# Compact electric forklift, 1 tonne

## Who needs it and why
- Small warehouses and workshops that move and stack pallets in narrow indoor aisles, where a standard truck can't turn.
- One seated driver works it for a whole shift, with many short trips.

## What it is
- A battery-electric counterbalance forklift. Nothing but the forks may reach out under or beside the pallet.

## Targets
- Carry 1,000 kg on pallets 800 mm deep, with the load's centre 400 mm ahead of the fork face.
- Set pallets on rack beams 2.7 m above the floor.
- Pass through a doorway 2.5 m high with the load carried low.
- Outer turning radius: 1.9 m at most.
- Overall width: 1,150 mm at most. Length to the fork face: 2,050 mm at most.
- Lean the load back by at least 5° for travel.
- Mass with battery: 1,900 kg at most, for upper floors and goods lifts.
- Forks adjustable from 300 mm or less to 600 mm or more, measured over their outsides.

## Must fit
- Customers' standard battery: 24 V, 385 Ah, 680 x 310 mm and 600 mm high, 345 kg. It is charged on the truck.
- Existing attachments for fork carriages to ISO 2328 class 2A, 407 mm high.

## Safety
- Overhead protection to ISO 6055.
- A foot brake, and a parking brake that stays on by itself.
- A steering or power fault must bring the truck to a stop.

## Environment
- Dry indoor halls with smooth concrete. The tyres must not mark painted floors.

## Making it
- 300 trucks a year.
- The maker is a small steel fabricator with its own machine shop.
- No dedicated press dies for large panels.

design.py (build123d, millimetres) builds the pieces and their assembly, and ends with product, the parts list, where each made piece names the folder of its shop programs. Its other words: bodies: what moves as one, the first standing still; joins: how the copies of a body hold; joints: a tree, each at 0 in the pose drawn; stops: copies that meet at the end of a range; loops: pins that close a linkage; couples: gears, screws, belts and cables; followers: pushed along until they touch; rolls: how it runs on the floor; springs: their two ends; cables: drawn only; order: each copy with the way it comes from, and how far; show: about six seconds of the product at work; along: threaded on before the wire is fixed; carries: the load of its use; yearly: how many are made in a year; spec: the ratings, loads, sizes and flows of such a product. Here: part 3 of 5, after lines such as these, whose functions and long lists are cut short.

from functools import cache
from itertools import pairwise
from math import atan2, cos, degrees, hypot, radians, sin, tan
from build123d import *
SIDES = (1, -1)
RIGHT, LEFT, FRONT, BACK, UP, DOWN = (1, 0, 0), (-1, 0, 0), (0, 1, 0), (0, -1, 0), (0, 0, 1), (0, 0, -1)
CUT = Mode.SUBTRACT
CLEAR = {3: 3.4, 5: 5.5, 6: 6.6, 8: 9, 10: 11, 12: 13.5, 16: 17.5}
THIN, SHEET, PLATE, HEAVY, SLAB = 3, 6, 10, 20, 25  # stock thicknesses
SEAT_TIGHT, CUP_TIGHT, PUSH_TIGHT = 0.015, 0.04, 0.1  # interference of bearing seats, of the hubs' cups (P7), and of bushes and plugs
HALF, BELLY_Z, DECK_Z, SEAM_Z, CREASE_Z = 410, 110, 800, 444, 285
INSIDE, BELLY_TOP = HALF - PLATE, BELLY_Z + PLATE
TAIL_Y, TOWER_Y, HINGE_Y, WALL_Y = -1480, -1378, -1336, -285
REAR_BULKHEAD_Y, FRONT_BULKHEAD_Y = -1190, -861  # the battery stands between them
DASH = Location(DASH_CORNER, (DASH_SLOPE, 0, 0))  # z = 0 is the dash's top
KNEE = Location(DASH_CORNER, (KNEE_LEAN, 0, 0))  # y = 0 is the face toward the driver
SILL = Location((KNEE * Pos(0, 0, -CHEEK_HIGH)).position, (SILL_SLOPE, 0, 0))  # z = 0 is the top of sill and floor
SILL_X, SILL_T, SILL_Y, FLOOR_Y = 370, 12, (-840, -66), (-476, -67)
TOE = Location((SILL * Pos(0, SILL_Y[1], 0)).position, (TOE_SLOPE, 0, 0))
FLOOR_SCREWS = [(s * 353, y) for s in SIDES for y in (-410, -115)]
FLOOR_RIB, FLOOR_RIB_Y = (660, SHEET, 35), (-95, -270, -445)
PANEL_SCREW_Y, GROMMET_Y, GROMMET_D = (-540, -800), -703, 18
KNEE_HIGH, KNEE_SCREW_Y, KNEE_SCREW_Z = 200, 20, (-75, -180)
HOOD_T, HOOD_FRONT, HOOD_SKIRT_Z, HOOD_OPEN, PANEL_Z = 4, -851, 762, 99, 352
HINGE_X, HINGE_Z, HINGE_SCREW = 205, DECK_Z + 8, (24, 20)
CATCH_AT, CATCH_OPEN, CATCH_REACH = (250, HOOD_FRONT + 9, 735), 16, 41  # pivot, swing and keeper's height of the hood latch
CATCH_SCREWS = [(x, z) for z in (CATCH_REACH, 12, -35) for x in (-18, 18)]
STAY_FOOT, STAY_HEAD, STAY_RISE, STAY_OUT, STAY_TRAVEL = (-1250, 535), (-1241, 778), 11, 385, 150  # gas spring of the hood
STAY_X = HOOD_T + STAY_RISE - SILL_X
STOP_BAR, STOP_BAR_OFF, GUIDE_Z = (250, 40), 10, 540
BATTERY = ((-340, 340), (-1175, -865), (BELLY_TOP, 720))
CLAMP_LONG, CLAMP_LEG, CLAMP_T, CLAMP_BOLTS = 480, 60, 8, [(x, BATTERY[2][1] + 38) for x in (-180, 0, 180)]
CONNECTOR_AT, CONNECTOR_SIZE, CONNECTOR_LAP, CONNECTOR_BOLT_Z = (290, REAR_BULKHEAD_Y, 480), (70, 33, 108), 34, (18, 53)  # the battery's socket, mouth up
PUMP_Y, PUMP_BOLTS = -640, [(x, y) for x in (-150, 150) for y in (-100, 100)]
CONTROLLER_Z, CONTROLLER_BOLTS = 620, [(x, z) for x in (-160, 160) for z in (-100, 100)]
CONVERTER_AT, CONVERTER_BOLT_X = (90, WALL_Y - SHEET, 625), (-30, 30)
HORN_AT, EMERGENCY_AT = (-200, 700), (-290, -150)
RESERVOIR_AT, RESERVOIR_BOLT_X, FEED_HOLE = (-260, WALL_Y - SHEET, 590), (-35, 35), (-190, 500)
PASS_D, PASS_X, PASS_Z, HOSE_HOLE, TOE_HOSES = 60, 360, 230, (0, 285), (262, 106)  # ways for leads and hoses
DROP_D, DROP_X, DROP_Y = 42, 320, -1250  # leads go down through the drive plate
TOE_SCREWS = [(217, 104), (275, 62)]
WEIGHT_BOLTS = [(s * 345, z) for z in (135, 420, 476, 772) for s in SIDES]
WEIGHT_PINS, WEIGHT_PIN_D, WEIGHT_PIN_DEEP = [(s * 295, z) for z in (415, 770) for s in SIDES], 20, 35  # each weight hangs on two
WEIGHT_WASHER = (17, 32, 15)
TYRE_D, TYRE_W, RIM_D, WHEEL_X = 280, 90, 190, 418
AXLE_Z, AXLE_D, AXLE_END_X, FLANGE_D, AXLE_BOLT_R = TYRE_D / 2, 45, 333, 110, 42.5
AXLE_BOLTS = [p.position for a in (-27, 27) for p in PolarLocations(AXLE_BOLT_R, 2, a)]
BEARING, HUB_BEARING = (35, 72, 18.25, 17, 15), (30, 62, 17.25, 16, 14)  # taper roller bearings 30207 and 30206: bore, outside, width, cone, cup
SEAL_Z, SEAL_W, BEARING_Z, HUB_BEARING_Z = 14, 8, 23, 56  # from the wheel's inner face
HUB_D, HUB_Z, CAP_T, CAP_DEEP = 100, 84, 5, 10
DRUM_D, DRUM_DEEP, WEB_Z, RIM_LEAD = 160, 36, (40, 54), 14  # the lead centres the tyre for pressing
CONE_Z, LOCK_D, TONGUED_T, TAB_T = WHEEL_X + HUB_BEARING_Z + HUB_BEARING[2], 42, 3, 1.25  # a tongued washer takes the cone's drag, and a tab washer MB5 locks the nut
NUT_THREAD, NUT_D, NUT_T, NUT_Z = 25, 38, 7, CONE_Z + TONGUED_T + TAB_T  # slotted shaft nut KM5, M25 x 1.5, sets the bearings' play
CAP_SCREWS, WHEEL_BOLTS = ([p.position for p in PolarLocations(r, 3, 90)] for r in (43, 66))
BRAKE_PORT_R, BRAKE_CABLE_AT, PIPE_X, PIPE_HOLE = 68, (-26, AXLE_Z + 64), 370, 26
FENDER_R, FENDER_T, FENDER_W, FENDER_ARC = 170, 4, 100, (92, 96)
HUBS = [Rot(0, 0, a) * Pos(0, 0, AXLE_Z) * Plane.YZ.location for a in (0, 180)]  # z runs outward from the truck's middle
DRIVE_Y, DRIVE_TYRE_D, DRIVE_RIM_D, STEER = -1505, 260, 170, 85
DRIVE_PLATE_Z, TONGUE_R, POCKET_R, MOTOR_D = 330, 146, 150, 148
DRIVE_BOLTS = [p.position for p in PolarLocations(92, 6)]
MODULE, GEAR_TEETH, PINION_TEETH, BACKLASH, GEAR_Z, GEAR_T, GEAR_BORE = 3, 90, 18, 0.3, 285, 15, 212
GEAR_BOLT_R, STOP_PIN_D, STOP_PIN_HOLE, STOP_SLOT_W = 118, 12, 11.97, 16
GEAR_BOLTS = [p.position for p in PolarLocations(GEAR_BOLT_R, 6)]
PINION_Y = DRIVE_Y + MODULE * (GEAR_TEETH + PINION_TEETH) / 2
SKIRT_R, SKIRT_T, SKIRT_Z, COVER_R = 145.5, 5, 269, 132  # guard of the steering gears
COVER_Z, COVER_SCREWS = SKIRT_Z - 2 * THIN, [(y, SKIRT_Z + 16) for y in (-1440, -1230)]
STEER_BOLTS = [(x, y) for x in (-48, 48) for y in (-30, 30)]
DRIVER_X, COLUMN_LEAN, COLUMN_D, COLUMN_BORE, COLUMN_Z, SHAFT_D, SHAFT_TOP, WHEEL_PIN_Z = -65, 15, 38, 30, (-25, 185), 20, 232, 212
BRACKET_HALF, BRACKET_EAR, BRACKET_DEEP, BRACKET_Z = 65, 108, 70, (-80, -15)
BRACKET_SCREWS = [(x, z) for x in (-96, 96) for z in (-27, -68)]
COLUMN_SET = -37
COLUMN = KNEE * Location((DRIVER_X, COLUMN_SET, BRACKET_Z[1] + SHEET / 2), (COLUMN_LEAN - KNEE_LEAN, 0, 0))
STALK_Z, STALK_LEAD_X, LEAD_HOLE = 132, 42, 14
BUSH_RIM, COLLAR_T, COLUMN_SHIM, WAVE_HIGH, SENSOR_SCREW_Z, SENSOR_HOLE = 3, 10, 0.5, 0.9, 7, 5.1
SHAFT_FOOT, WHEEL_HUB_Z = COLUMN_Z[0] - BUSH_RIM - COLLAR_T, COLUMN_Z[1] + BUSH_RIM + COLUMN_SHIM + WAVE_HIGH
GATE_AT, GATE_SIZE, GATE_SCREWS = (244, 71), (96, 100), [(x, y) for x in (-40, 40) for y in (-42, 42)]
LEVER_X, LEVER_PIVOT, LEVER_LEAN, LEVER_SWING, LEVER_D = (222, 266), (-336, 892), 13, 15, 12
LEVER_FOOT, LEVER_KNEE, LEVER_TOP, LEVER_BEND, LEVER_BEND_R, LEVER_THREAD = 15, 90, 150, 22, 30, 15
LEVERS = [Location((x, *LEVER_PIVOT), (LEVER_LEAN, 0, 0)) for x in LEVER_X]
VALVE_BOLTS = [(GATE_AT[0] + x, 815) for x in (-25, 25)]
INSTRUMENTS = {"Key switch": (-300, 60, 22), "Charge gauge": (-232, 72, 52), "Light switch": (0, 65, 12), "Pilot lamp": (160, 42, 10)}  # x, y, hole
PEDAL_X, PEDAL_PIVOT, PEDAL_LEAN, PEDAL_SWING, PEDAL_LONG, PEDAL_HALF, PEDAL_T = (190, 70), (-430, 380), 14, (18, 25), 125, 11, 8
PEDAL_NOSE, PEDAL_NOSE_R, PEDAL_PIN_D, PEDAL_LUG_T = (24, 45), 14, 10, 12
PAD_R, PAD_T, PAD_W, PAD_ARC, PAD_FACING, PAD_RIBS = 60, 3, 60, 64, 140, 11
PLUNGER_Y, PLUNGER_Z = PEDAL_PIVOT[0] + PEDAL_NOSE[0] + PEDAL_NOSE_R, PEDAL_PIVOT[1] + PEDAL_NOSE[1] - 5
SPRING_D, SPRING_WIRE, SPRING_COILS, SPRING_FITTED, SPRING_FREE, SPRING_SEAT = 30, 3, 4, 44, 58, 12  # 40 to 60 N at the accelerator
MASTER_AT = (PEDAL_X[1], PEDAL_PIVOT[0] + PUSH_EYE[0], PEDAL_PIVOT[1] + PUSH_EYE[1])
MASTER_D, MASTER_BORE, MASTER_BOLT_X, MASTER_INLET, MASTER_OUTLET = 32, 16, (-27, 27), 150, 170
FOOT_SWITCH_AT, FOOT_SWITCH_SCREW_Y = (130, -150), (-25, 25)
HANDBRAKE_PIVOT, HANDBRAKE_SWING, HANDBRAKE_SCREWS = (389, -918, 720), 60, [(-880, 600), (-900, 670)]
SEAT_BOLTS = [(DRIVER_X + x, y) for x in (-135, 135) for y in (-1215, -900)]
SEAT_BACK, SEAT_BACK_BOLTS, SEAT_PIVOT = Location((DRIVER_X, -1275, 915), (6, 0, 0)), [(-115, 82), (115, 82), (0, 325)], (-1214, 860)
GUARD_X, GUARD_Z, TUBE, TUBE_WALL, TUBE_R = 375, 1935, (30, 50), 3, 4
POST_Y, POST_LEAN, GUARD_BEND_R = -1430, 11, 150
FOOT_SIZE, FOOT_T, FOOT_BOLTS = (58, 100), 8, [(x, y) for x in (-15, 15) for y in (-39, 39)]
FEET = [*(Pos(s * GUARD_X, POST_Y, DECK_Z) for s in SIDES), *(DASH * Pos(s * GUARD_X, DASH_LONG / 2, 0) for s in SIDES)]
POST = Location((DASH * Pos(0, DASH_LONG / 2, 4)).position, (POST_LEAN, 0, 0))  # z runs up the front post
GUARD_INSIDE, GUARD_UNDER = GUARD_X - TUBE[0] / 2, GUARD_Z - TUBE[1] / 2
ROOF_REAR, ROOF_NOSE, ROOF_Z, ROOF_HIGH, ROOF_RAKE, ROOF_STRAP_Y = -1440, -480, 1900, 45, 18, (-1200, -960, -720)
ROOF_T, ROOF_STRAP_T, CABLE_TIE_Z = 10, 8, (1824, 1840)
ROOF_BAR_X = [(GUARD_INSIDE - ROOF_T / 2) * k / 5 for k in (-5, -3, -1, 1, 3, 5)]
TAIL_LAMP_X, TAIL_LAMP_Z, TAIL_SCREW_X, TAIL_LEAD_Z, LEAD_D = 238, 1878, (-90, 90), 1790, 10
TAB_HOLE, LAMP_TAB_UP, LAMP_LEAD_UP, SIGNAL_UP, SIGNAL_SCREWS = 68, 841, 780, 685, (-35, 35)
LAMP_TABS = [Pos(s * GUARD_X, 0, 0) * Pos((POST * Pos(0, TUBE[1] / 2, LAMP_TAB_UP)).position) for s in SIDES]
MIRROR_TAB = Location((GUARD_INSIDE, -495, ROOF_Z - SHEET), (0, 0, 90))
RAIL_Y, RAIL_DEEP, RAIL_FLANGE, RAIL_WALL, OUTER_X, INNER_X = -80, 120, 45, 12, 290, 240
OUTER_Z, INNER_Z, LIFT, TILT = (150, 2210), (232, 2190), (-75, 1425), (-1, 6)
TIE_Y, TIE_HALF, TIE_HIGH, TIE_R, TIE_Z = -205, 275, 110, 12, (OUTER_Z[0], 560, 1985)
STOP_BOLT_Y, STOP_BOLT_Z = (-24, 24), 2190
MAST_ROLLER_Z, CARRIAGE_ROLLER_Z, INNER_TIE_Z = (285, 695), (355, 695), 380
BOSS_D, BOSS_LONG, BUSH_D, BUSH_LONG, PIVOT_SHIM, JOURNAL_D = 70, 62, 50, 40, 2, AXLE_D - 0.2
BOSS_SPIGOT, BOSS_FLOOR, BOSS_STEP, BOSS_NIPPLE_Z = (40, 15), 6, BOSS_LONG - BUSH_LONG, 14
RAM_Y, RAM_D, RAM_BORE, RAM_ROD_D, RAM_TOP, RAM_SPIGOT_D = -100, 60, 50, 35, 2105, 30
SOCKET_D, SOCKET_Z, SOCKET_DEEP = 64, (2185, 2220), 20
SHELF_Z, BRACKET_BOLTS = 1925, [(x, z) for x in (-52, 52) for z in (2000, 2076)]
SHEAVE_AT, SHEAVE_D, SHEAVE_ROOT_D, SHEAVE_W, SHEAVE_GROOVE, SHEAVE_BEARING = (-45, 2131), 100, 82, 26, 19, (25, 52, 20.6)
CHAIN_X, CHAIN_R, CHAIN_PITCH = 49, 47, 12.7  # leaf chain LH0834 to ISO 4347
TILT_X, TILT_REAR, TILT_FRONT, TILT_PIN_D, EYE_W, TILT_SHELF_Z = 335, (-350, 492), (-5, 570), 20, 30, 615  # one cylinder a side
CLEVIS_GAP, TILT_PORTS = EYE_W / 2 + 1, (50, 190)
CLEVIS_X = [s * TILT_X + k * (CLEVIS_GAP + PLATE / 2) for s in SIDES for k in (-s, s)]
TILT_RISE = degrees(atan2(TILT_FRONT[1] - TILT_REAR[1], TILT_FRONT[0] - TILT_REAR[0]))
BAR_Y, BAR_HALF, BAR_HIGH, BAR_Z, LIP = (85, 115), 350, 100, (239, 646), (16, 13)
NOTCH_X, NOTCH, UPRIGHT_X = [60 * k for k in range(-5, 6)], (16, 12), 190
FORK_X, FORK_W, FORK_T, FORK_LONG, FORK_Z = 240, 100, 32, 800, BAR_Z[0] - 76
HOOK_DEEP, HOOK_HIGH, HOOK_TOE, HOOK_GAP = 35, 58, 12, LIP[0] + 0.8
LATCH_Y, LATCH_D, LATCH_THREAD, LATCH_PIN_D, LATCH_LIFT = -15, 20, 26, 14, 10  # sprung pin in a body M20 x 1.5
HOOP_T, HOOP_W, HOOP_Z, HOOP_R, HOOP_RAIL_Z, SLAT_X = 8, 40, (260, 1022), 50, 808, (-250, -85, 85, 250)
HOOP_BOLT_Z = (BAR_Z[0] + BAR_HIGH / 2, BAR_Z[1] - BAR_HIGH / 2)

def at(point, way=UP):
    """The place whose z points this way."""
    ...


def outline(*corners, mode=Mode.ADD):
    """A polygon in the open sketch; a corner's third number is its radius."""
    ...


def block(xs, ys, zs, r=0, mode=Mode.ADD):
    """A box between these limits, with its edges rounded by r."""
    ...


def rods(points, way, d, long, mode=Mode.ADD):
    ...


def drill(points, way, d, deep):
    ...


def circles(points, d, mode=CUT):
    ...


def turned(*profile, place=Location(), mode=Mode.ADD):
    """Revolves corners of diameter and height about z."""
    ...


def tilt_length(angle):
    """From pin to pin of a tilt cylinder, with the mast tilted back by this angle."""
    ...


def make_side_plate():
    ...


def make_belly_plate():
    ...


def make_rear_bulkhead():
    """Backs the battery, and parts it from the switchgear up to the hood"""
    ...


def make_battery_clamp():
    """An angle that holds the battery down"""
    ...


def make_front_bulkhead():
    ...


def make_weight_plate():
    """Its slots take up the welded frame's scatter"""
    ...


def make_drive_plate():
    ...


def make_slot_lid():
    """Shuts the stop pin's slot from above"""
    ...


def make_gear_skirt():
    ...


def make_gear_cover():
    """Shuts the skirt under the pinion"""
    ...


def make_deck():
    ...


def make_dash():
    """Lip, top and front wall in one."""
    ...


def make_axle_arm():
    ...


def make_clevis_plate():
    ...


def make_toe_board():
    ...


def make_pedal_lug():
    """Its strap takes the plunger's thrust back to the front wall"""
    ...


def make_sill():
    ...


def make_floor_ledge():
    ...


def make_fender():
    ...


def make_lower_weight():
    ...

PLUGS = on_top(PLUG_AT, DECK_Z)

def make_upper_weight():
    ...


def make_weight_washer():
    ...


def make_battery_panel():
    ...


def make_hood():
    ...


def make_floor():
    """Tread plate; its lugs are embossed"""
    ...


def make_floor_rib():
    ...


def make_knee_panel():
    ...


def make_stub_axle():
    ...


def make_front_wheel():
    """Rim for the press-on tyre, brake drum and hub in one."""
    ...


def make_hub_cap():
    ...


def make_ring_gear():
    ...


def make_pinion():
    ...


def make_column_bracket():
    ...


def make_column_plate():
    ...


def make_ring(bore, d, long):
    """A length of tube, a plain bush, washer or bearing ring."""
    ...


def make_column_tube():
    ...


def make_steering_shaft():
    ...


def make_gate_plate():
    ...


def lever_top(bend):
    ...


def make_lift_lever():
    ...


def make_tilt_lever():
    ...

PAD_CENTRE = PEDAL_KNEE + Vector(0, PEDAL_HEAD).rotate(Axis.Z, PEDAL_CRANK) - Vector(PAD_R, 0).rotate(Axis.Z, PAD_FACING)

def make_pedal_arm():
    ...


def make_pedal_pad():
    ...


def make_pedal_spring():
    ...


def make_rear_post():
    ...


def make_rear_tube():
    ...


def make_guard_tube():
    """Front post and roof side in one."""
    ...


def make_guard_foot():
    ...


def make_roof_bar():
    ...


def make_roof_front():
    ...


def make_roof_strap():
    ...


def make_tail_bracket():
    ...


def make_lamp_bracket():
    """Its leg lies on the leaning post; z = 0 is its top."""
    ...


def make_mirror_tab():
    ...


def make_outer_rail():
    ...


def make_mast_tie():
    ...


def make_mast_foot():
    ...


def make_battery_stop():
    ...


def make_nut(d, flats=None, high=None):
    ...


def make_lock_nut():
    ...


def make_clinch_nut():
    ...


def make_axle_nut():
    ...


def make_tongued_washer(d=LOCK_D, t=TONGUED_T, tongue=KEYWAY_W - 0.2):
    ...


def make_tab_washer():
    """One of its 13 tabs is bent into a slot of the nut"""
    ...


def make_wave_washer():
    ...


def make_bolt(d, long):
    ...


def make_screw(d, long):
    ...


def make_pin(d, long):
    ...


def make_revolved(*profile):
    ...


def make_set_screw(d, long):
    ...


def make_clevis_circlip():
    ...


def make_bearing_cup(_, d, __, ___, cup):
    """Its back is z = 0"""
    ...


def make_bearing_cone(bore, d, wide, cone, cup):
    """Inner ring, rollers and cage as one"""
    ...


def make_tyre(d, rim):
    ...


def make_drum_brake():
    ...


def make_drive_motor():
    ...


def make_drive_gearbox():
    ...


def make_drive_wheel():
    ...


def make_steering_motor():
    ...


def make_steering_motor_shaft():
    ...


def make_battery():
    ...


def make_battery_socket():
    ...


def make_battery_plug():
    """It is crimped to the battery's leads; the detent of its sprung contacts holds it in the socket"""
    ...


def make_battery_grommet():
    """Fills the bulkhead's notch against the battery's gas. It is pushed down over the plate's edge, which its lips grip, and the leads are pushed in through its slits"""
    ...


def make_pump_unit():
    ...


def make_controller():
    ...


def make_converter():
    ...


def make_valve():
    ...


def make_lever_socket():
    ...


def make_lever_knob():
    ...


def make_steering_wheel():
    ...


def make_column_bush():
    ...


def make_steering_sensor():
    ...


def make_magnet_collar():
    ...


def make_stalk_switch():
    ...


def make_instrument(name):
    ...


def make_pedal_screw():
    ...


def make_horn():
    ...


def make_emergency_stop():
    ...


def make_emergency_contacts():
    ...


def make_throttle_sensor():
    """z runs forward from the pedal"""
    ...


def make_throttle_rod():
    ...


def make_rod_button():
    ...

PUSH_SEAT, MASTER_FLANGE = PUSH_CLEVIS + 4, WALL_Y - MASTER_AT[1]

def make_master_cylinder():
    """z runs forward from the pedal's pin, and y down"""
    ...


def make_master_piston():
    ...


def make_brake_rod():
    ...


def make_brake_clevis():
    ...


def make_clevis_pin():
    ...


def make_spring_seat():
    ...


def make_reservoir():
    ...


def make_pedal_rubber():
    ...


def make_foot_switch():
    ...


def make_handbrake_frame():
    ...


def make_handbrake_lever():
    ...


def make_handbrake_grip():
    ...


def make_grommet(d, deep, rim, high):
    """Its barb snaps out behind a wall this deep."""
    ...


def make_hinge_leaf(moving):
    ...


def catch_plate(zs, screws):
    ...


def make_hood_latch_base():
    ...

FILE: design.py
def make_hood_latch_hook():
    """Its spring shuts it and the falling keeper pushes it aside; a thumb on its tail opens it"""
    z = CATCH_REACH + 0.3
    with BuildPart() as hook:
        with BuildSketch(Plane.YZ):
            outline((-5, -4, 4), (6, -12), (14, -58, 2), (20, -58, 2), (14, 0), (14, z + 17, 3), (7, z + 17), (-4, z + 3), (-4, z), (7, z), (7, 10), (-5, 4, 4))
            Circle(3.05, mode=CUT)
        extrude(amount=8, both=True)
    return hook.part


def make_hood_keeper():
    z = CATCH_REACH
    with BuildPart() as keeper:
        catch_plate((z - 12, z + 9), CATCH_SCREWS[:2])
        with BuildSketch(Plane.YZ):
            outline((-6, z - 12), (3, z - 3), (3, z), (-6, z))
        extrude(amount=10, both=True)
    return keeper.part


STAY_LONG = (Vector(STAY_HEAD) - Vector(STAY_FOOT)).length
STAY_STROKE = (STAY_OUT - STAY_TRAVEL - STAY_LONG, STAY_OUT - STAY_LONG)

def ball_socket(z):
    rods([(-3, 0, z)], RIGHT, 16, 10)
    add(Pos(0, 0, z) * Solid.make_sphere(5.1), mode=CUT)


def make_gas_spring_rod():
    with BuildPart() as rod:
        turned((0, 6), (10, 6), (10, 20), (8, 20), (8, 207), (0, 207))
        ball_socket(0)
    return rod.part


def make_gas_spring_tube():
    top = STAY_LONG - 20
    with BuildPart() as tube:
        turned((8.2, top - 192), (18, top - 192), (18, top, 3), (10, top), (10, top + 14), (0, top + 14), (0, top - 6), (8.2, top - 6))
        ball_socket(STAY_LONG)
    return tube.part


def make_gas_spring_stud():
    with BuildPart() as stud:
        turned((0, -12.5), (6, -12.5), (6, 0), (9, 0), (9, 4), (5.4, 4), (5.4, STAY_RISE), (0, STAY_RISE))
        with Locations((0, 0, STAY_RISE)):
            Sphere(5)
    return stud.part

def make_seat():
    back = [(200, 0, 30), (215, 115, 60), (203, 170, 60), (176, 382, 55)]
    pivot_y, pivot_z = SEAT_PIVOT
    with BuildPart() as rest:
        with BuildSketch(Plane.XZ):
            outline(*back, *[(-x, z, r) for x, z, r in back[::-1]])
        extrude(amount=-72)
        fillet(rest.faces().sort_by(Axis.Y)[-1].edges(), 24)
        fillet(rest.faces().sort_by(Axis.Y)[0].edges(), 8)
        with BuildSketch(Plane.XZ.offset(-16)):  # piping
            outline(*[(s * (x + 2), z + (2 if z else -2), r + 2) for s in SIDES for x, z, r in back[::s]])
        extrude(amount=-4)
        with BuildSketch(Plane.XZ):  # pressed field of the back pan
            outline((-160, 38, 40), (160, 38, 40), (135, 345, 40), (-135, 345, 40))
            circles([(-45, 218), (45, 218)], 28)
        extrude(amount=-3, mode=CUT)
        drill([(x, 0, z) for x, z in SEAT_BACK_BOLTS], FRONT, 8, 24)
    with BuildPart() as seat:
        with Locations((DRIVER_X, 0, 0)):
            block((-212, 212), (-1235, -790), (850, 922), 32)
            block((-216, 216), (-1245, -795), (828, 866), 14)
            for x in (-70, 70):
                block((x - 4, x + 4), (-1200, -780), (917, 925), mode=CUT)
        add(SEAT_BACK * rest.part)
        for s in SIDES:
            with BuildSketch(Plane.YZ.offset(DRIVER_X + s * 214)):
                outline((-1275, 832, 40), (-1130, 832, 10), (-1130, 880, 20), (-1205, 930, 40), (-1215, 1035, 30), (-1285, 1035, 30))
            extrude(amount=10, both=True)
            drill([(DRIVER_X + s * 224, pivot_y, pivot_z)], (-s, 0, 0), 12, 24)
            rods([(DRIVER_X + s * 224, -1257, 983)], (s, 0, 0), 8, 2)  # rivet
        block((DRIVER_X - 264, DRIVER_X - 218), (-1195, -1135), (836, 900), 6)  # the belt's retractor
        for x, _ in SEAT_BOLTS[::2]:
            block((x - 17, x + 17), (-1240, -850), (DECK_Z, 830))
        drill([(x, y, DECK_Z) for x, y in SEAT_BOLTS], UP, 8, 20)
    return seat.part


def make_belt_buckle():
    with BuildPart() as buckle:
        block((DRIVER_X + 142, DRIVER_X + 164), (-1257, -1245), (844, 910), 2)
    return buckle.part


def make_cable_tie():
    with BuildPart() as tie:
        with BuildSketch():
            RectangleRounded(TUBE[0] + 2.4, TUBE[1] + 2.4, TUBE_R + 1.2)
            RectangleRounded(*TUBE, TUBE_R, mode=CUT)
        extrude(amount=1.8, both=True)
        block((-3, 3), (TUBE[1] / 2, TUBE[1] / 2 + 5), (-3, 3))
    return tie.part


def make_tube_plug():
    with BuildPart() as plug:
        with BuildSketch(Plane.XZ):
            RectangleRounded(*TUBE, TUBE_R)
        extrude(amount=4)
        with BuildSketch(Plane.XZ):
            RectangleRounded(TUBE[0] - 2 * TUBE_WALL + PUSH_TIGHT, TUBE[1] - 2 * TUBE_WALL + PUSH_TIGHT, TUBE_R - TUBE_WALL)
        extrude(amount=-12)
    return plug.part


def make_tail_lamp():
    with BuildPart() as lamp:
        block((-116, 116), (-18, 0), (-28, 28), 7)
        for xs in ((-110, -52), (-49, 49), (52, 110)):  # turn, stop and reversing lenses
            block(xs, (-26, -10), (-24, 24), 4)
        drill([(x, 0, 0) for x in TAIL_SCREW_X], BACK, 5, 15)
        drill([(s * 101, -26, 0) for s in SIDES], FRONT, 12, 6)  # lens screws
        rods([(s * 101, -20, 0) for s in SIDES], BACK, 7, 2)
    return lamp.part


def make_head_lamp():
    with BuildPart() as lamp:
        for y, wide, high, r in ((-50, 56, 50, 22), (-30, 92, 84, 30), (5, 110, 100, 26), (42, 112, 102, 20)):
            with BuildSketch(Plane.XZ.offset(-y)):
                with Locations((0, 72)):
                    RectangleRounded(wide, high, r)
        loft()
        add(make_head_lens(), mode=CUT)
        block((-10, 10), (-11, 11), (0, 30))
        drill([(0, 0, 0)], UP, 8, 14)
    return lamp.part


def make_head_lens():
    with BuildPart() as lens:
        with BuildSketch(Plane.XZ.offset(-37)):
            with Locations((0, 72)):
                RectangleRounded(100, 90, 16)
        extrude(amount=-8)
    return lens.part


def make_turn_signal():
    with BuildPart() as signal:
        block((-13, 13), (0, 24), (-50, 50), 5)
        drill([(0, 0, z) for z in SIGNAL_SCREWS], FRONT, CLEAR[3], 18)
        drill([(0, 12, z) for z in SIGNAL_SCREWS], FRONT, 7, 12)
    return signal.part


def mirror_face(inset):
    with Locations((-76, -123)):
        outline(*[(x - inset * (1 if x > 0 else -1), z - inset * (1 if z > 0 else -1), r - inset) for x, z, r in ((-100, -68, 45), (116, -68, 28), (104, 68, 40), (-116, 68, 28))])


def make_mirror():
    with BuildPart() as shell:
        with BuildSketch(Plane.XZ.offset(12)):
            mirror_face(0)
        extrude(amount=20)
        fillet(shell.faces().sort_by(Axis.Y)[-1].edges(), 12)
        with BuildSketch(Plane.XZ.offset(32)):
            mirror_face(6)
        extrude(amount=-4, mode=CUT)
        turned((0, -110), (12, -110), (12, -18), (18, -18), (18, 0), (8, 0), (8, -14), (0, -14))
        rods([(0, 0, -100)], BACK, 18, 20)
    return shell.part


def make_mirror_glass():
    with BuildPart() as glass:
        with BuildSketch(Plane.XZ.offset(28)):
            mirror_face(6.5)
        extrude(amount=3)
    return glass.part


PISTON_TOP, PISTON_LONG, ROD_TOP = RAM_TOP - 60 - LIFT[1], 50, SOCKET_Z[0] + SOCKET_DEEP


def make_lift_barrel():
    foot, low, high = OUTER_Z[0], PISTON_TOP - PISTON_LONG + LIFT[0], PISTON_TOP + LIFT[1]
    with BuildPart() as barrel:
        turned((0, foot), (10, foot), (10, foot - SLAB + 1), (RAM_SPIGOT_D, foot - SLAB + 1), (RAM_SPIGOT_D, foot), (RAM_D, foot), (RAM_D, RAM_TOP - 8), (RAM_D - 10, RAM_TOP),
               (RAM_ROD_D + 0.1, RAM_TOP), (RAM_ROD_D + 0.1, high), (RAM_BORE, high), (RAM_BORE, low), (0, low))
        rods([(0, -20, HOSE_HOLE[1])], BACK, 22, 16)  # port G3/8 with hose-burst valve
    return barrel.part


def make_lift_rod():
    low = PISTON_TOP - PISTON_LONG
    return make_revolved((0, low), (RAM_BORE - 0.1, low), (RAM_BORE - 0.1, PISTON_TOP), (RAM_ROD_D, PISTON_TOP), (RAM_ROD_D, ROD_TOP), (12, ROD_TOP), (12, ROD_TOP - 25), (0, ROD_TOP - 25))


TILT_LONG = tilt_length(0)
TILT_STROKE = (tilt_length(TILT[1]) - TILT_LONG, tilt_length(TILT[0]) - TILT_LONG)


def cylinder_eye(z, toward):
    rods([(-EYE_W / 2, 0, z)], RIGHT, 42, EYE_W)
    block((-EYE_W / 2, EYE_W / 2), (-14, 14), (z, z + toward))
    drill([(-EYE_W / 2, 0, z)], RIGHT, TILT_PIN_D + 0.1, EYE_W)


def make_tilt_barrel():
    low, high = 130 + TILT_STROKE[0], 160 + TILT_STROKE[1]
    with BuildPart() as barrel:
        turned((0, 36), (50, 36), (50, 225), (25.1, 225), (25.1, high), (40, high), (40, low), (0, low))
        rods([(0, 22, z) for z in TILT_PORTS], FRONT, 18, 12)  # ports G1/4
        cylinder_eye(0, 37)
    return barrel.part


def make_tilt_rod():
    with BuildPart() as rod:
        turned((0, 130), (39.9, 130), (39.9, 160), (25, 160), (25, TILT_LONG - 30), (0, TILT_LONG - 30))
        cylinder_eye(TILT_LONG, -35)
    return rod.part


def make_chain_anchor():
    return make_revolved((0, -42), (12, -42), (12, 45), (20, 45), (20, 68), (0, 68))


def make_lift_chain():
    """The links that lie on the sheave; the two runs change length and are drawn as cables"""
    step = degrees(CHAIN_PITCH / CHAIN_R)
    pins = [Vector(CHAIN_R + 0.4, 0).rotate(Axis.Z, 90 + step * (k - 6)) for k in range(13)]
    with BuildPart() as chain:
        for k, (a, b) in enumerate(pairwise(pins)):
            with BuildSketch(Plane.YZ):
                SlotCenterPoint((a + b) / 2, b, 12 - 0.4 * (k % 2))
            extrude(amount=(8.7, 5.5)[k % 2], both=True)
    return chain.part


def make_latch_body():
    with BuildPart() as body:
        add(make_nut(LATCH_PIN_D + 0.06, 22, 8))
        add(make_ring(LATCH_PIN_D + 0.06, LATCH_D, LATCH_THREAD).moved(Pos(0, 0, -LATCH_THREAD)))
    return body.part


def make_latch_pin():
    tip = 2 - HOOK_HIGH - LATCH_LIFT
    return make_revolved((0, tip), (LATCH_PIN_D, tip), (LATCH_PIN_D, 8.3), (19, 8.3), (20, 18), (31, 25, 2), (31, 34, 5), (0, 37.3))


# Fasteners: standard, thread, length and places; z points out of the work. Every thread without a lock nut gets thread locker
SPUN = [Rot(0, 0, 90 - 90 * s) for s in SIDES]
FORKS = [Pos(s * FORK_X, BAR_Y[1], 0) for s in SIDES]
DRIVE, STEER_MOTOR = Pos(0, DRIVE_Y, 0), Pos(0, PINION_Y, DRIVE_PLATE_Z + HEAVY)
PINION = Location((0, PINION_Y, GEAR_Z - 2), (0, 0, -90))
TAILS = [Pos(s * TAIL_LAMP_X, ROOF_REAR - THIN, TAIL_LAMP_Z) for s in SIDES]
SIGNALS = [Pos(s * GUARD_X, 0, 0) * POST * Pos(0, TUBE[1] / 2, SIGNAL_UP) for s in SIDES]
MIRROR = Pos((MIRROR_TAB * Pos(0, TAB_HOLE, 0)).position)
LAMPS = [tab * Pos(0, TAB_HOLE, 0) for tab in LAMP_TABS]
MASTER, CATCH = Location(MASTER_AT, (-90, 0, 0)), Pos(CATCH_AT)
FASTENERS = {
    "Axle bolt": ("ISO4017", 10, 45, [hub * Pos(p.X, p.Y, HALF + PLATE + 4) for hub in HUBS for p in AXLE_BOLTS]),
    "Cap screw": ("ISO7380", 5, 16, [hub * Pos(p.X, p.Y, WHEEL_X + HUB_Z + CAP_T) for hub in HUBS for p in CAP_SCREWS]),
    "Wheel bolt": ("ISO4017", 8, 12, [hub * Pos(p.X, p.Y, WHEEL_X + WEB_Z[1]) for hub in HUBS for p in WHEEL_BOLTS]),
    "Drive bolt": ("ISO4017", 10, 40, [DRIVE * Pos(p.X, p.Y, DRIVE_PLATE_Z + HEAVY) for p in DRIVE_BOLTS]),
    "Gear bolt": ("ISO4017", 8, 30, [DRIVE * Pos(p.X, p.Y, GEAR_Z + GEAR_T) for p in GEAR_BOLTS]),
    "Motor bolt": ("ISO4017", 8, 25, [STEER_MOTOR * Pos(x, y, 10) for x, y in STEER_BOLTS]),
    "Pinion bolt": ("ISO4017", 6, 16, [PINION * at((0, 0, -2), DOWN)]),
    "Weight bolt": ("ISO4017", 16, 50, [at((x, TAIL_Y + PLATE + WEIGHT_WASHER[2], z), FRONT) for x, z in WEIGHT_BOLTS]),
    "Plug screw": ("ISO7380", 10, 16, PLUGS),
    "Cover screw": ("ISO7380", 5, 8, [at((s * (SKIRT_R + THIN), y, z), (s, 0, 0)) for s in SIDES for y, z in COVER_SCREWS]),
    "Pump bolt": ("ISO4017", 8, 16, [Pos(x, PUMP_Y + y, BELLY_TOP + SHEET) for x, y in PUMP_BOLTS]),
    "Controller bolt": ("ISO4017", 8, 16, [at((x, REAR_BULKHEAD_Y - 8, CONTROLLER_Z + z), BACK) for x, z in CONTROLLER_BOLTS]),
    "Socket bolt": ("ISO4017", 6, 40, [Pos(CONNECTOR_AT) * at((0, -CONNECTOR_SIZE[1], z), BACK) for z in CONNECTOR_BOLT_Z]),
    "Clamp bolt": ("ISO4017", 10, 20, [at((x, REAR_BULKHEAD_Y + PLATE + CLAMP_T, z), FRONT) for x, z in CLAMP_BOLTS]),
    "Converter bolt": ("ISO4017", 6, 16, [at((CONVERTER_AT[0] + x, WALL_Y, CONVERTER_AT[2]), FRONT) for x in CONVERTER_BOLT_X]),
    "Reservoir bolt": ("ISO4017", 6, 16, [at((RESERVOIR_AT[0] + x, WALL_Y, RESERVOIR_AT[2]), FRONT) for x in RESERVOIR_BOLT_X]),
    "Wall bolt": ("ISO4017", 10, 20, [at((x, WALL_Y, z), FRONT) for x, z in VALVE_BOLTS]),
    "Plunger bolt": ("ISO4017", 8, 16, [at((PEDAL_X[0], WALL_Y, PLUNGER_Z), FRONT), *[MASTER * at((x, 0, MASTER_FLANGE - SHEET), DOWN) for x in MASTER_BOLT_X]]),
    "Toe screw": ("ISO7380", 6, 10, [TOE * Pos(x, y, 0) for x, y in TOE_SCREWS]),
    "Latch screw": ("ISO7380", 5, 10, [at((CATCH_AT[0] + x, HOOD_FRONT + THIN, CATCH_AT[2] + z), FRONT) for x, z in CATCH_SCREWS]),
    "Gate screw": ("ISO7380", 5, 10, [DASH * Pos(GATE_AT[0] + x, GATE_AT[1] + y, THIN) for x, y in GATE_SCREWS]),
    "Knee screw": ("ISO7380", 5, 16, [KNEE * at((s * HALF, KNEE_SCREW_Y, z), (s, 0, 0)) for s in SIDES for z in KNEE_SCREW_Z]),
    "Column screw": ("ISO7380", 6, 12, [KNEE * at((DRIVER_X + x, -SHEET, z), BACK) for x, z in BRACKET_SCREWS]),
    "Floor screw": ("ISO7380", 6, 10, [SILL * Pos(x, y, 0) for x, y in FLOOR_SCREWS]),
    "Switch screw": ("ISO7380", 6, 16, [SILL * at((FOOT_SWITCH_AT[0], FOOT_SWITCH_AT[1] + y, -THIN), DOWN) for y in FOOT_SWITCH_SCREW_Y]),
    "Panel screw": ("ISO7380", 6, 12, [SILL * at((s * (SILL_X - THIN), y, -SILL_T / 2), (-s, 0, 0)) for s in SIDES for y in PANEL_SCREW_Y]),
    "Handbrake screw": ("ISO7380", 8, 12, [at((SILL_X - THIN, y, z), LEFT) for y, z in HANDBRAKE_SCREWS]),
    "Hinge screw": ("ISO7380", 5, 10, [Pos(s * HINGE_X + k * HINGE_SCREW[0], HINGE_Y + j * HINGE_SCREW[1], DECK_Z + THIN) for j in SIDES for s in SIDES for k in SIDES]),
    "Seat bolt": ("ISO4017", 8, 20, [at((x, y, DECK_Z - HOOD_T), DOWN) for x, y in SEAT_BOLTS]),
    "Back bolt": ("ISO4017", 8, 16, [SEAT_BACK * at((x, 3, z), BACK) for x, z in SEAT_BACK_BOLTS]),
    "Recliner bolt": ("ISO4017", 12, 20, [at((DRIVER_X + s * 224, *SEAT_PIVOT), (s, 0, 0)) for s in SIDES]),
    "Guard bolt": ("ISO4017", 8, 16, [foot * Pos(x, y, FOOT_T) for foot in FEET[:2] for x, y in FOOT_BOLTS]),
    "Dash bolt": ("ISO4017", 8, 25, [foot * Pos(x, y, FOOT_T) for foot in FEET[2:] for x, y in FOOT_BOLTS]),
    "Lamp bolt": ("ISO4017", 8, 16, [*[lamp * at((0, 0, -SHEET), DOWN) for lamp in LAMPS], MIRROR * Pos(0, 0, SHEET)]),
    "Tail screw": ("ISO7380", 5, 16, [tail * at((x, THIN, 0), FRONT) for tail in TAILS for x in TAIL_SCREW_X]),
    "Signal screw": ("ISO7380", 3, 16, [signal * at((0, 12, z), FRONT) for signal in SIGNALS for z in SIGNAL_SCREWS]),
    "Stop bolt": ("ISO4017", 8, 25, [at((s * OUTER_X, RAIL_Y + y, STOP_BOLT_Z), (s, 0, 0)) for s in SIDES for y in STOP_BOLT_Y]),
    "Bracket bolt": ("ISO4017", 12, 40, [at((x, TIE_Y, z), BACK) for x, z in BRACKET_BOLTS]),
    "Rod bolt": ("ISO4017", 12, 35, [Pos(0, RAM_Y, SOCKET_Z[1])]),
    "Foot bolt": ("ISO4017", 10, 20, [at((0, RAM_Y, OUTER_Z[0] - SLAB - 3), DOWN)]),
    "Fork stop": ("ISO4017", 8, 25, [at((0, BAR_Y[1] - LIP[0] / 2, BAR_Z[0]), DOWN) * Rot(0, 0, 30)]),
    "Backrest bolt": ("ISO4017", 10, 25, [at((s * (BAR_HALF + HOOP_T), sum(BAR_Y) / 2, z), (s, 0, 0)) for s in SIDES for z in HOOP_BOLT_Z]),
}


def copies(piece, *places):
    return [place * piece for place in places]


def fasteners(name):
    standard, d, long, places = FASTENERS[name]
    return copies((make_bolt if standard == "ISO4017" else make_screw)(d, long), *places)


def grommets(name):
    *sizes, seats = GROMMETS[name]
    return copies(make_grommet(*sizes), *[place for _, place in seats])


def pair(piece, x, y=0, z=0):
    """Right and left copies."""
    return copies(piece, *[Pos(s * x, y, z) for s in SIDES])


def on_hubs(piece, x):
    return copies(piece, *[hub * Pos(0, 0, x) for hub in HUBS])

ROLLERS = [at((s * x, RAIL_Y, z), (s, 0, 0)) for x, zs in ((INNER_X, MAST_ROLLER_Z), (UPRIGHT_X, CARRIAGE_ROLLER_Z)) for s in SIDES for z in zs]
BEARINGS = [hub * at((0, 0, WHEEL_X + BEARING_Z + BEARING[2]), DOWN) for hub in HUBS]
PEDALS = [Pos(x, *PEDAL_PIVOT) for x in PEDAL_X]
PADS = [p * Plane.YZ.location * Pos(PAD_CENTRE) * Rot(0, 0, PAD_FACING - PAD_ARC / 2) for p in PEDALS]
THROTTLE, PUSH_PIN = at((PEDAL_X[0], PLUNGER_Y, PLUNGER_Z), FRONT), MASTER * at((8, 0, 0), RIGHT)
PEDAL_SPRINGS = [THROTTLE * Pos(0, 0, SPRING_SEAT), MASTER * Pos(0, 0, PUSH_SEAT)]
TILTERS = [Location((s * TILT_X, *TILT_REAR), (TILT_RISE - 90, 0, 0)) * Rot(0, 0, 180) for s in SIDES]
TILT_PINS = [at((s * TILT_X + k * s * (CLEVIS_GAP + PLATE), *p), (k * s, 0, 0)) for k, p in ((-1, TILT_REAR), (1, TILT_FRONT)) for s in SIDES]
SHEAVES = [at((s * CHAIN_X, *SHEAVE_AT), (s, 0, 0)) for s in SIDES]
LATCHES = [fork * Pos(0, LATCH_Y, BAR_Z[1] + HOOK_HIGH) for fork in FORKS]
DIALS = {name: DASH * Pos(x, y, 0) for name, (x, y, _) in INSTRUMENTS.items()}
DRIVE_WHEEL = at((-TYRE_W / 2, DRIVE_Y, DRIVE_TYRE_D / 2), RIGHT)
EMERGENCY = KNEE * at((EMERGENCY_AT[0], 0, EMERGENCY_AT[1]), BACK)
HORN = at((HORN_AT[0], WALL_Y - SHEET, HORN_AT[1]), BACK)
GROMMETS = {  # hole, wall, rim, height, and the pieces and places where they sit
    "Grommet": (GROMMET_D, SILL_T, 29, 7, [("Sill-1", SILL * Pos((INSIDE + SILL_X) / 2, GROMMET_Y, 0))]),
    "Wall grommet": (PASS_D, SHEET, PASS_D + 8, 3, [("Dash-1", at((HOSE_HOLE[0], WALL_Y - SHEET, HOSE_HOLE[1]), BACK)), ("Toe board-1", TOE * Pos(TOE_HOSES))]),
    "Bulkhead grommet": (PASS_D, PLATE, PASS_D + 8, 3, [(piece, at((s * PASS_X, y, PASS_Z), BACK)) for piece, y in (("Rear bulkhead-1", REAR_BULKHEAD_Y), ("Front bulkhead-1", FRONT_BULKHEAD_Y)) for s in SIDES]),
    "Plate grommet": (DROP_D, HEAVY, DROP_D + 8, 3, [("Drive plate-1", Pos(s * DROP_X, DROP_Y, DRIVE_PLATE_Z + HEAVY)) for s in SIDES]),
    "Deck grommet": (LEAD_HOLE, PLATE, 18, 2, [("Deck-1", foot) for foot in FEET[:2]]),
    "Lead grommet": (LEAD_HOLE, SHEET, 18, 2, [*[("Dash-1", foot) for foot in FEET[2:]], ("Dash-1", at((FEED_HOLE[0], WALL_Y - SHEET, FEED_HOLE[1]), BACK)),
                                                ("Column plate-1", KNEE * Pos(DRIVER_X + STALK_LEAD_X, COLUMN_SET, BRACKET_Z[1] + SHEET))]),
    "Pipe grommet": (PIPE_HOLE, SHEET, PIPE_HOLE + 6, 3, [("Dash-1", at((s * PIPE_X, WALL_Y - SHEET, AXLE_Z + BRAKE_PORT_R), BACK)) for s in SIDES]),
    "Post grommet": (LEAD_D, TUBE_WALL, 15, 2, [*[(f"Rear post-{k}", at((s * GUARD_INSIDE, POST_Y, TAIL_LEAD_Z), (-s, 0, 0))) for k, s in enumerate(SIDES, 1)],
                                                *[(f"Guard tube-{k}", signal * at((0, 0, LAMP_LEAD_UP - SIGNAL_UP), FRONT)) for k, signal in enumerate(SIGNALS, 1)]]),
}
CLINCH_NUTS = [screw * at((0, 0, -THIN - t), DOWN) for t, screws in ((PLATE, FASTENERS["Knee screw"][3]), (HOOD_T, FASTENERS["Hinge screw"][3][:4] + FASTENERS["Latch screw"][3][:2]),
                                                                     (THIN, FASTENERS["Latch screw"][3][2:])) for screw in screws]
NIPPLES = [*[hub * at((0, BOSS_D / 2, OUTER_X + HEAVY + BOSS_NIPPLE_Z), FRONT) for hub in HUBS], *[pin * Pos(0, 0, 4) for pin in TILT_PINS]]
STOP_BARS = [*[Location((s * (BATTERY[0][1] + STOP_BAR_OFF), sum(BATTERY[1]) / 2, BELLY_TOP), (0, 0, 90)) for s in SIDES],
             *[Plane((s * (BATTERY[0][1] + STOP_BAR_OFF), REAR_BULKHEAD_Y + PLATE, GUIDE_Z), x_dir=UP, z_dir=FRONT).location for s in SIDES]]
STAY_PLACE = Location((STAY_X, *STAY_FOOT), (degrees(atan2(STAY_FOOT[0] - STAY_HEAD[0], STAY_HEAD[1] - STAY_FOOT[1])), 0, 0))
RAIL_ENDS = [Rot(0, 0, s * 90) for s in SIDES]

if __name__ == "__main__":
    assembly = Compound(children=[
        *pair(make_side_plate(), HALF - PLATE / 2),  # Side plate
        Pos(0, 0, BELLY_Z) * make_belly_plate(),  # Belly plate
        Pos(0, REAR_BULKHEAD_Y, 0) * make_rear_bulkhead(),  # Rear bulkhead
        Pos(0, FRONT_BULKHEAD_Y, 0) * make_front_bulkhead(),  # Front bulkhead
        *copies(make_battery_stop(), *STOP_BARS),  # Battery stop
        *copies(make_weight_plate(), *[Pos(0, TAIL_Y + PLATE / 2, 0) * spin for spin in SPUN]),  # Weight plate
        Pos(0, DRIVE_Y, DRIVE_PLATE_Z) * make_drive_plate(),  # Drive plate
        Pos(0, DRIVE_Y, DRIVE_PLATE_Z + HEAVY) * make_slot_lid(),  # Slot lid
        Pos(0, 0, 0) * make_gear_skirt(),  # Gear skirt
        Pos(0, 0, 0) * make_gear_cover(),  # Gear cover
        Pos(0, 0, DECK_Z) * make_deck(),  # Deck
        Pos(0, 0, 0) * make_dash(),  # Dash
        *pair(make_axle_arm(), INSIDE - SLAB / 2, 0, AXLE_Z),  # Axle arm
        *copies(make_clevis_plate(), *[Pos(x, 0, 0) for x in CLEVIS_X]),  # Clevis plate
        TOE * make_toe_board(),  # Toe board
        *copies(make_pedal_lug(), *[Pos(x - 5 - PEDAL_LUG_T, 0, 0) for x in PEDAL_X]),  # Pedal lug
        *copies(make_sill(), *[SILL * Location((s * (INSIDE + SILL_X) / 2, 0, -SILL_T / 2), (0, 90 - 90 * s, 0)) for s in SIDES]),  # Sill
        *copies(make_floor_ledge(), *[SILL * Pos(s * FLOOR_SCREWS[0][0], 0, -THIN) for s in SIDES]),  # Floor ledge
        *copies(make_fender(), *[Pos(s * (HALF + FENDER_W / 2), 0, AXLE_Z) * Plane.YZ.location * Rot(0, 0, FENDER_ARC[0]) for s in SIDES]),  # Fender
        Pos(0, 0, 0) * make_lower_weight(),  # Lower weight
        Pos(0, 0, 0) * make_upper_weight(),  # Upper weight
        *copies(make_pin(WEIGHT_PIN_D, 60), *[at((x, TAIL_Y - WEIGHT_PIN_DEEP, z), FRONT) for x, z in WEIGHT_PINS]),  # Weight pin
        *copies(make_weight_washer(), *[at((x, TAIL_Y + PLATE, z), FRONT) for x, z in WEIGHT_BOLTS]),  # Weight washer
        Pos(0, 0, 0) * make_battery_panel(),  # Battery panel
        Pos(0, 0, 0) * make_hood(),  # Hood
        SILL * make_floor(),  # Floor
        *copies(make_floor_rib(), *[SILL * Pos(0, y, -THIN - FLOOR_RIB[2]) for y in FLOOR_RIB_Y]),  # Floor rib
        KNEE * make_knee_panel(),  # Knee panel
        *copies(make_clinch_nut(), *CLINCH_NUTS),  # Clinch nut
        EMERGENCY * make_emergency_stop(),  # Emergency stop
        EMERGENCY * Pos(0, 0, -THIN - 6) * make_ring(22, 29, 6),  # Emergency stop nut
        EMERGENCY * make_emergency_contacts(),  # Emergency stop contacts
        HORN * make_horn(),  # Horn
        *copies(make_lock_nut(), *[bolt * at((0, 0, -FOOT_T - SHEET), DOWN) for bolt in FASTENERS["Dash bolt"][3]], HORN * at((0, 0, -SHEET), DOWN)),  # Lock nut
        *on_hubs(make_stub_axle(), 0),  # Stub axle
        *on_hubs(make_drum_brake(), HALF + PLATE),  # Drum brake
        *on_hubs(make_front_wheel(), WHEEL_X),  # Front wheel
        *on_hubs(make_tyre(TYRE_D, RIM_D - PUSH_TIGHT), WHEEL_X),  # Front tyre
        *on_hubs(make_ring(AXLE_D, BEARING[1], SEAL_W), WHEEL_X + SEAL_Z),  # Hub seal
        *copies(make_bearing_cone(*BEARING), *BEARINGS),  # Wheel bearing inner
        *copies(make_bearing_cup(*BEARING), *BEARINGS),  # Wheel bearing outer
        *on_hubs(make_bearing_cone(*HUB_BEARING), WHEEL_X + HUB_BEARING_Z),  # Hub bearing inner
        *on_hubs(make_bearing_cup(*HUB_BEARING), WHEEL_X + HUB_BEARING_Z),  # Hub bearing outer
        *on_hubs(make_tongued_washer(), CONE_Z),  # Tongued washer
        *on_hubs(make_tab_washer(), CONE_Z + TONGUED_T),  # Tab washer
        *on_hubs(make_axle_nut(), NUT_Z),  # Axle nut
        *on_hubs(make_hub_cap(), WHEEL_X + HUB_Z),  # Hub cap
        DRIVE * make_drive_motor(),  # Drive motor
        DRIVE * make_drive_gearbox(),  # Drive gearbox
        DRIVE_WHEEL * make_drive_wheel(),  # Drive wheel
        DRIVE_WHEEL * make_tyre(DRIVE_TYRE_D, DRIVE_RIM_D),  # Drive tyre
        DRIVE * Pos(0, 0, GEAR_Z) * make_ring_gear(),  # Ring gear
        DRIVE * Pos(0, -GEAR_BOLT_R, GEAR_Z) * make_pin(STOP_PIN_D, 60),  # Stop pin
        STEER_MOTOR * make_steering_motor(),  # Steering motor
        PINION * make_steering_motor_shaft(),  # Steering motor shaft
        PINION * make_pinion(),  # Pinion
        PINION * Pos(0, 0, -2) * make_ring(6.4, 25, 2),  # Pinion washer
        Pos(0, 0, 0) * make_battery(),  # Battery
        Pos(0, REAR_BULKHEAD_Y + PLATE, BATTERY[2][1]) * make_battery_clamp(),  # Battery clamp
        Pos(CONNECTOR_AT) * make_battery_socket(),  # Battery socket
        Pos(CONNECTOR_AT) * make_battery_plug(),  # Battery plug
        Pos(0, PUMP_Y, BELLY_TOP) * make_pump_unit(),  # Pump unit
        Location((0, REAR_BULKHEAD_Y, CONTROLLER_Z), (0, 0, 180)) * make_controller(),  # Controller
        Pos(CONVERTER_AT) * make_converter(),  # Converter
        Pos(0, 0, 0) * make_valve(),  # Valve
        *copies(make_lever_socket(), *LEVERS),  # Lever socket
        *copies(make_nut(LEVER_D, high=6), *[lever * Pos(0, 0, LEVER_FOOT + LEVER_THREAD) for lever in LEVERS]),  # Lever nut
        LEVERS[0] * make_lift_lever(),  # Lift lever
        LEVERS[1] * make_tilt_lever(),  # Tilt lever
        *copies(make_lever_knob(), LEVERS[0] * lever_top(LEVER_BEND), LEVERS[1] * lever_top(0)),  # Lever knob
        DASH * Pos(GATE_AT) * make_gate_plate(),  # Gate plate
        DIALS["Key switch"] * make_instrument("Key switch"),  # Key switch
        DIALS["Key switch"] * Pos(0, 0, -SHEET - 5) * make_nut(22, 27, 5),  # Key switch nut
        DIALS["Charge gauge"] * make_instrument("Charge gauge"),  # Charge gauge
        DIALS["Charge gauge"] * Pos(0, 0, -SHEET - 5) * make_nut(52, 60, 5),  # Charge gauge nut
        DIALS["Light switch"] * make_instrument("Light switch"),  # Light switch
        DIALS["Light switch"] * Pos(0, 0, -SHEET - 5) * make_nut(12, 16, 5),  # Light switch nut
        DIALS["Pilot lamp"] * make_instrument("Pilot lamp"),  # Pilot lamp
        DIALS["Pilot lamp"] * Pos(0, 0, -SHEET - 5) * make_nut(10, 14, 5),  # Pilot lamp nut
        KNEE * Pos(DRIVER_X, 0, 0) * make_column_bracket(),  # Column bracket
        KNEE * Pos(DRIVER_X, 0, BRACKET_Z[1]) * make_column_plate(),  # Column plate
        COLUMN * Pos(0, 0, COLUMN_Z[0]) * make_column_tube(),  # Column tube
        *copies(make_column_bush(), COLUMN * at((0, 0, COLUMN_Z[0]), DOWN), COLUMN * Pos(0, 0, COLUMN_Z[1])),  # Column bush
        COLUMN * Rot(0, 0, 90) * make_steering_shaft(),  # Steering shaft
        COLUMN * Pos(0, 0, COLUMN_Z[0]) * make_steering_sensor(),  # Steering sensor

        COLUMN * Pos(0, 0, SHAFT_FOOT) * make_magnet_collar(),  # Magnet collar
        COLUMN * at((0, -15, SHAFT_FOOT + COLLAR_T / 2), FRONT) * make_pin(4, 30),  # Collar pin
        COLUMN * at((COLUMN_BORE / 2 + 10.5, 0, COLUMN_Z[0] + SENSOR_SCREW_Z), RIGHT) * make_set_screw(5, 10),  # Sensor screw
        COLUMN * Pos(0, 0, COLUMN_Z[1] + BUSH_RIM) * make_ring(SHAFT_D + 0.1, 28, COLUMN_SHIM),  # Column shim
        COLUMN * Pos(0, 0, WHEEL_HUB_Z - WAVE_HIGH) * make_wave_washer(),  # Wave washer
        COLUMN * make_steering_wheel(),  # Steering wheel
        COLUMN * at((0, -30, WHEEL_PIN_Z), FRONT) * make_pin(6, 60),  # Wheel pin
        COLUMN * Pos(0, 0, STALK_Z) * make_stalk_switch(),  # Stalk switch
        COLUMN * at((0, COLUMN_D / 2 + 20, STALK_Z), FRONT) * make_set_screw(6, 20),  # Stalk screw
        *copies(make_pedal_arm(), *PEDALS),  # Pedal arm
        *copies(make_pedal_pad(), *PADS),  # Pedal pad
        *copies(make_pedal_rubber(), *PADS),  # Pedal rubber
        *copies(make_pedal_screw(), *[p * at((-5, 0, 0), RIGHT) for p in PEDALS]),  # Pedal screw
        THROTTLE * make_throttle_sensor(),  # Throttle sensor
        THROTTLE * make_throttle_rod(),  # Throttle rod
        THROTTLE * make_rod_button(),  # Rod button
        MASTER * make_master_cylinder(),  # Master cylinder
        MASTER * make_master_piston(),  # Master piston
        MASTER * make_brake_rod(),  # Brake rod
        MASTER * make_spring_seat(),  # Spring seat
        MASTER * make_brake_clevis(),  # Brake clevis
        PUSH_PIN * make_clevis_pin(),  # Clevis pin
        PUSH_PIN * Pos(0, 0, -16.95) * make_clevis_circlip(),  # Clevis circlip
        Pos(RESERVOIR_AT) * make_reservoir(),  # Reservoir
        *copies(make_pedal_spring(), *PEDAL_SPRINGS),  # Pedal spring
        SILL * Pos(FOOT_SWITCH_AT) * make_foot_switch(),  # Foot switch
        Pos(0, 0, 0) * make_handbrake_frame(),  # Handbrake frame
        Pos(HANDBRAKE_PIVOT) * make_handbrake_lever(),  # Handbrake lever
        Pos(HANDBRAKE_PIVOT) * make_handbrake_grip(),  # Handbrake grip
        *grommets("Grommet"),  # Grommet
        *grommets("Wall grommet"),  # Wall grommet
        *grommets("Bulkhead grommet"),  # Bulkhead grommet
        Pos(0, REAR_BULKHEAD_Y, 0) * make_battery_grommet(),  # Battery grommet
        *grommets("Plate grommet"),  # Plate grommet
        *grommets("Deck grommet"),  # Deck grommet
        *grommets("Lead grommet"),  # Lead grommet
        *grommets("Pipe grommet"),  # Pipe grommet
        *grommets("Post grommet"),  # Post grommet
        *pair(make_hinge_leaf(False), HINGE_X, HINGE_Y, HINGE_Z),  # Hinge fixed leaf
        *pair(make_hinge_leaf(True), HINGE_X, HINGE_Y, HINGE_Z),  # Hinge moving leaf
        CATCH * make_hood_latch_base(),  # Hood latch base
        CATCH * make_hood_latch_hook(),  # Hood latch hook
        CATCH * make_hood_keeper(),  # Hood keeper
        STAY_PLACE * make_gas_spring_rod(),  # Gas spring rod
        STAY_PLACE * make_gas_spring_tube(),  # Gas spring tube
        *copies(make_gas_spring_stud(), *[at((STAY_X - STAY_RISE, *p), RIGHT) for p in (STAY_FOOT, STAY_HEAD)]),  # Gas spring stud
        at((THIN - SILL_X, *STAY_FOOT), RIGHT) * make_ring(6.1, 12, HOOD_T - THIN),  # Stud shim
        *copies(make_nut(6), *[at((-SILL_X, *p), LEFT) for p in (STAY_FOOT, STAY_HEAD)]),  # Stud nut
        Pos(0, 0, 0) * make_seat(),  # Seat
        Pos(0, 0, 0) * make_belt_buckle(),  # Belt buckle
        *copies(make_guard_foot(), *FEET),  # Guard foot
        *copies(make_rear_post(), *[Pos(s * GUARD_X, POST_Y, DECK_Z + 2) * spin for s, spin in zip(SIDES, SPUN)]),  # Rear post
        *pair(make_guard_tube(), GUARD_X),  # Guard tube
        *copies(make_tube_plug(), *[Pos(s * GUARD_X, TAIL_Y, GUARD_Z) for s in SIDES]),  # Tube plug
        *copies(make_cable_tie(), *[Pos(s * GUARD_X, POST_Y, z) for s in SIDES for z in CABLE_TIE_Z]),  # Cable tie
        Pos(-GUARD_INSIDE, ROOF_REAR - TUBE[0] / 2, GUARD_Z) * Plane.YZ.location * make_rear_tube(),  # Rear tube
        *copies(make_roof_bar(), *[Pos(x, 0, ROOF_Z) for x in ROOF_BAR_X]),  # Roof bar
        Location((0, ROOF_NOSE, ROOF_Z), (-ROOF_RAKE, 0, 0)) * Pos(0, ROOF_T / 2, 0) * make_roof_front(),  # Roof front
        *copies(make_roof_strap(), *[Pos(0, y, ROOF_Z + ROOF_HIGH) for y in ROOF_STRAP_Y]),  # Roof strap
        *copies(make_tail_bracket(), *TAILS),  # Tail bracket
        *copies(make_tail_lamp(), *TAILS),  # Tail lamp
        *copies(make_lamp_bracket(), *LAMP_TABS),  # Lamp bracket
        MIRROR_TAB * make_mirror_tab(),  # Mirror tab
        *copies(make_head_lamp(), *LAMPS),  # Head lamp
        *copies(make_head_lens(), *LAMPS),  # Head lamp lens
        *copies(make_turn_signal(), *SIGNALS),  # Turn signal
        MIRROR * make_mirror(),  # Mirror
        MIRROR * make_mirror_glass(),  # Mirror glass
        *copies(make_outer_rail(), *[Pos(s * OUTER_X, RAIL_Y, OUTER_Z[0]) * end for s, end in zip(SIDES, RAIL_ENDS)]),  # Outer rail
        Pos(0, 0, OUTER_Z[0]) * make_mast_foot(),  # Mast foot
        *copies(make_mast_tie(), *[Pos(0, 0, z) for z in TIE_Z]),  # Mast tie
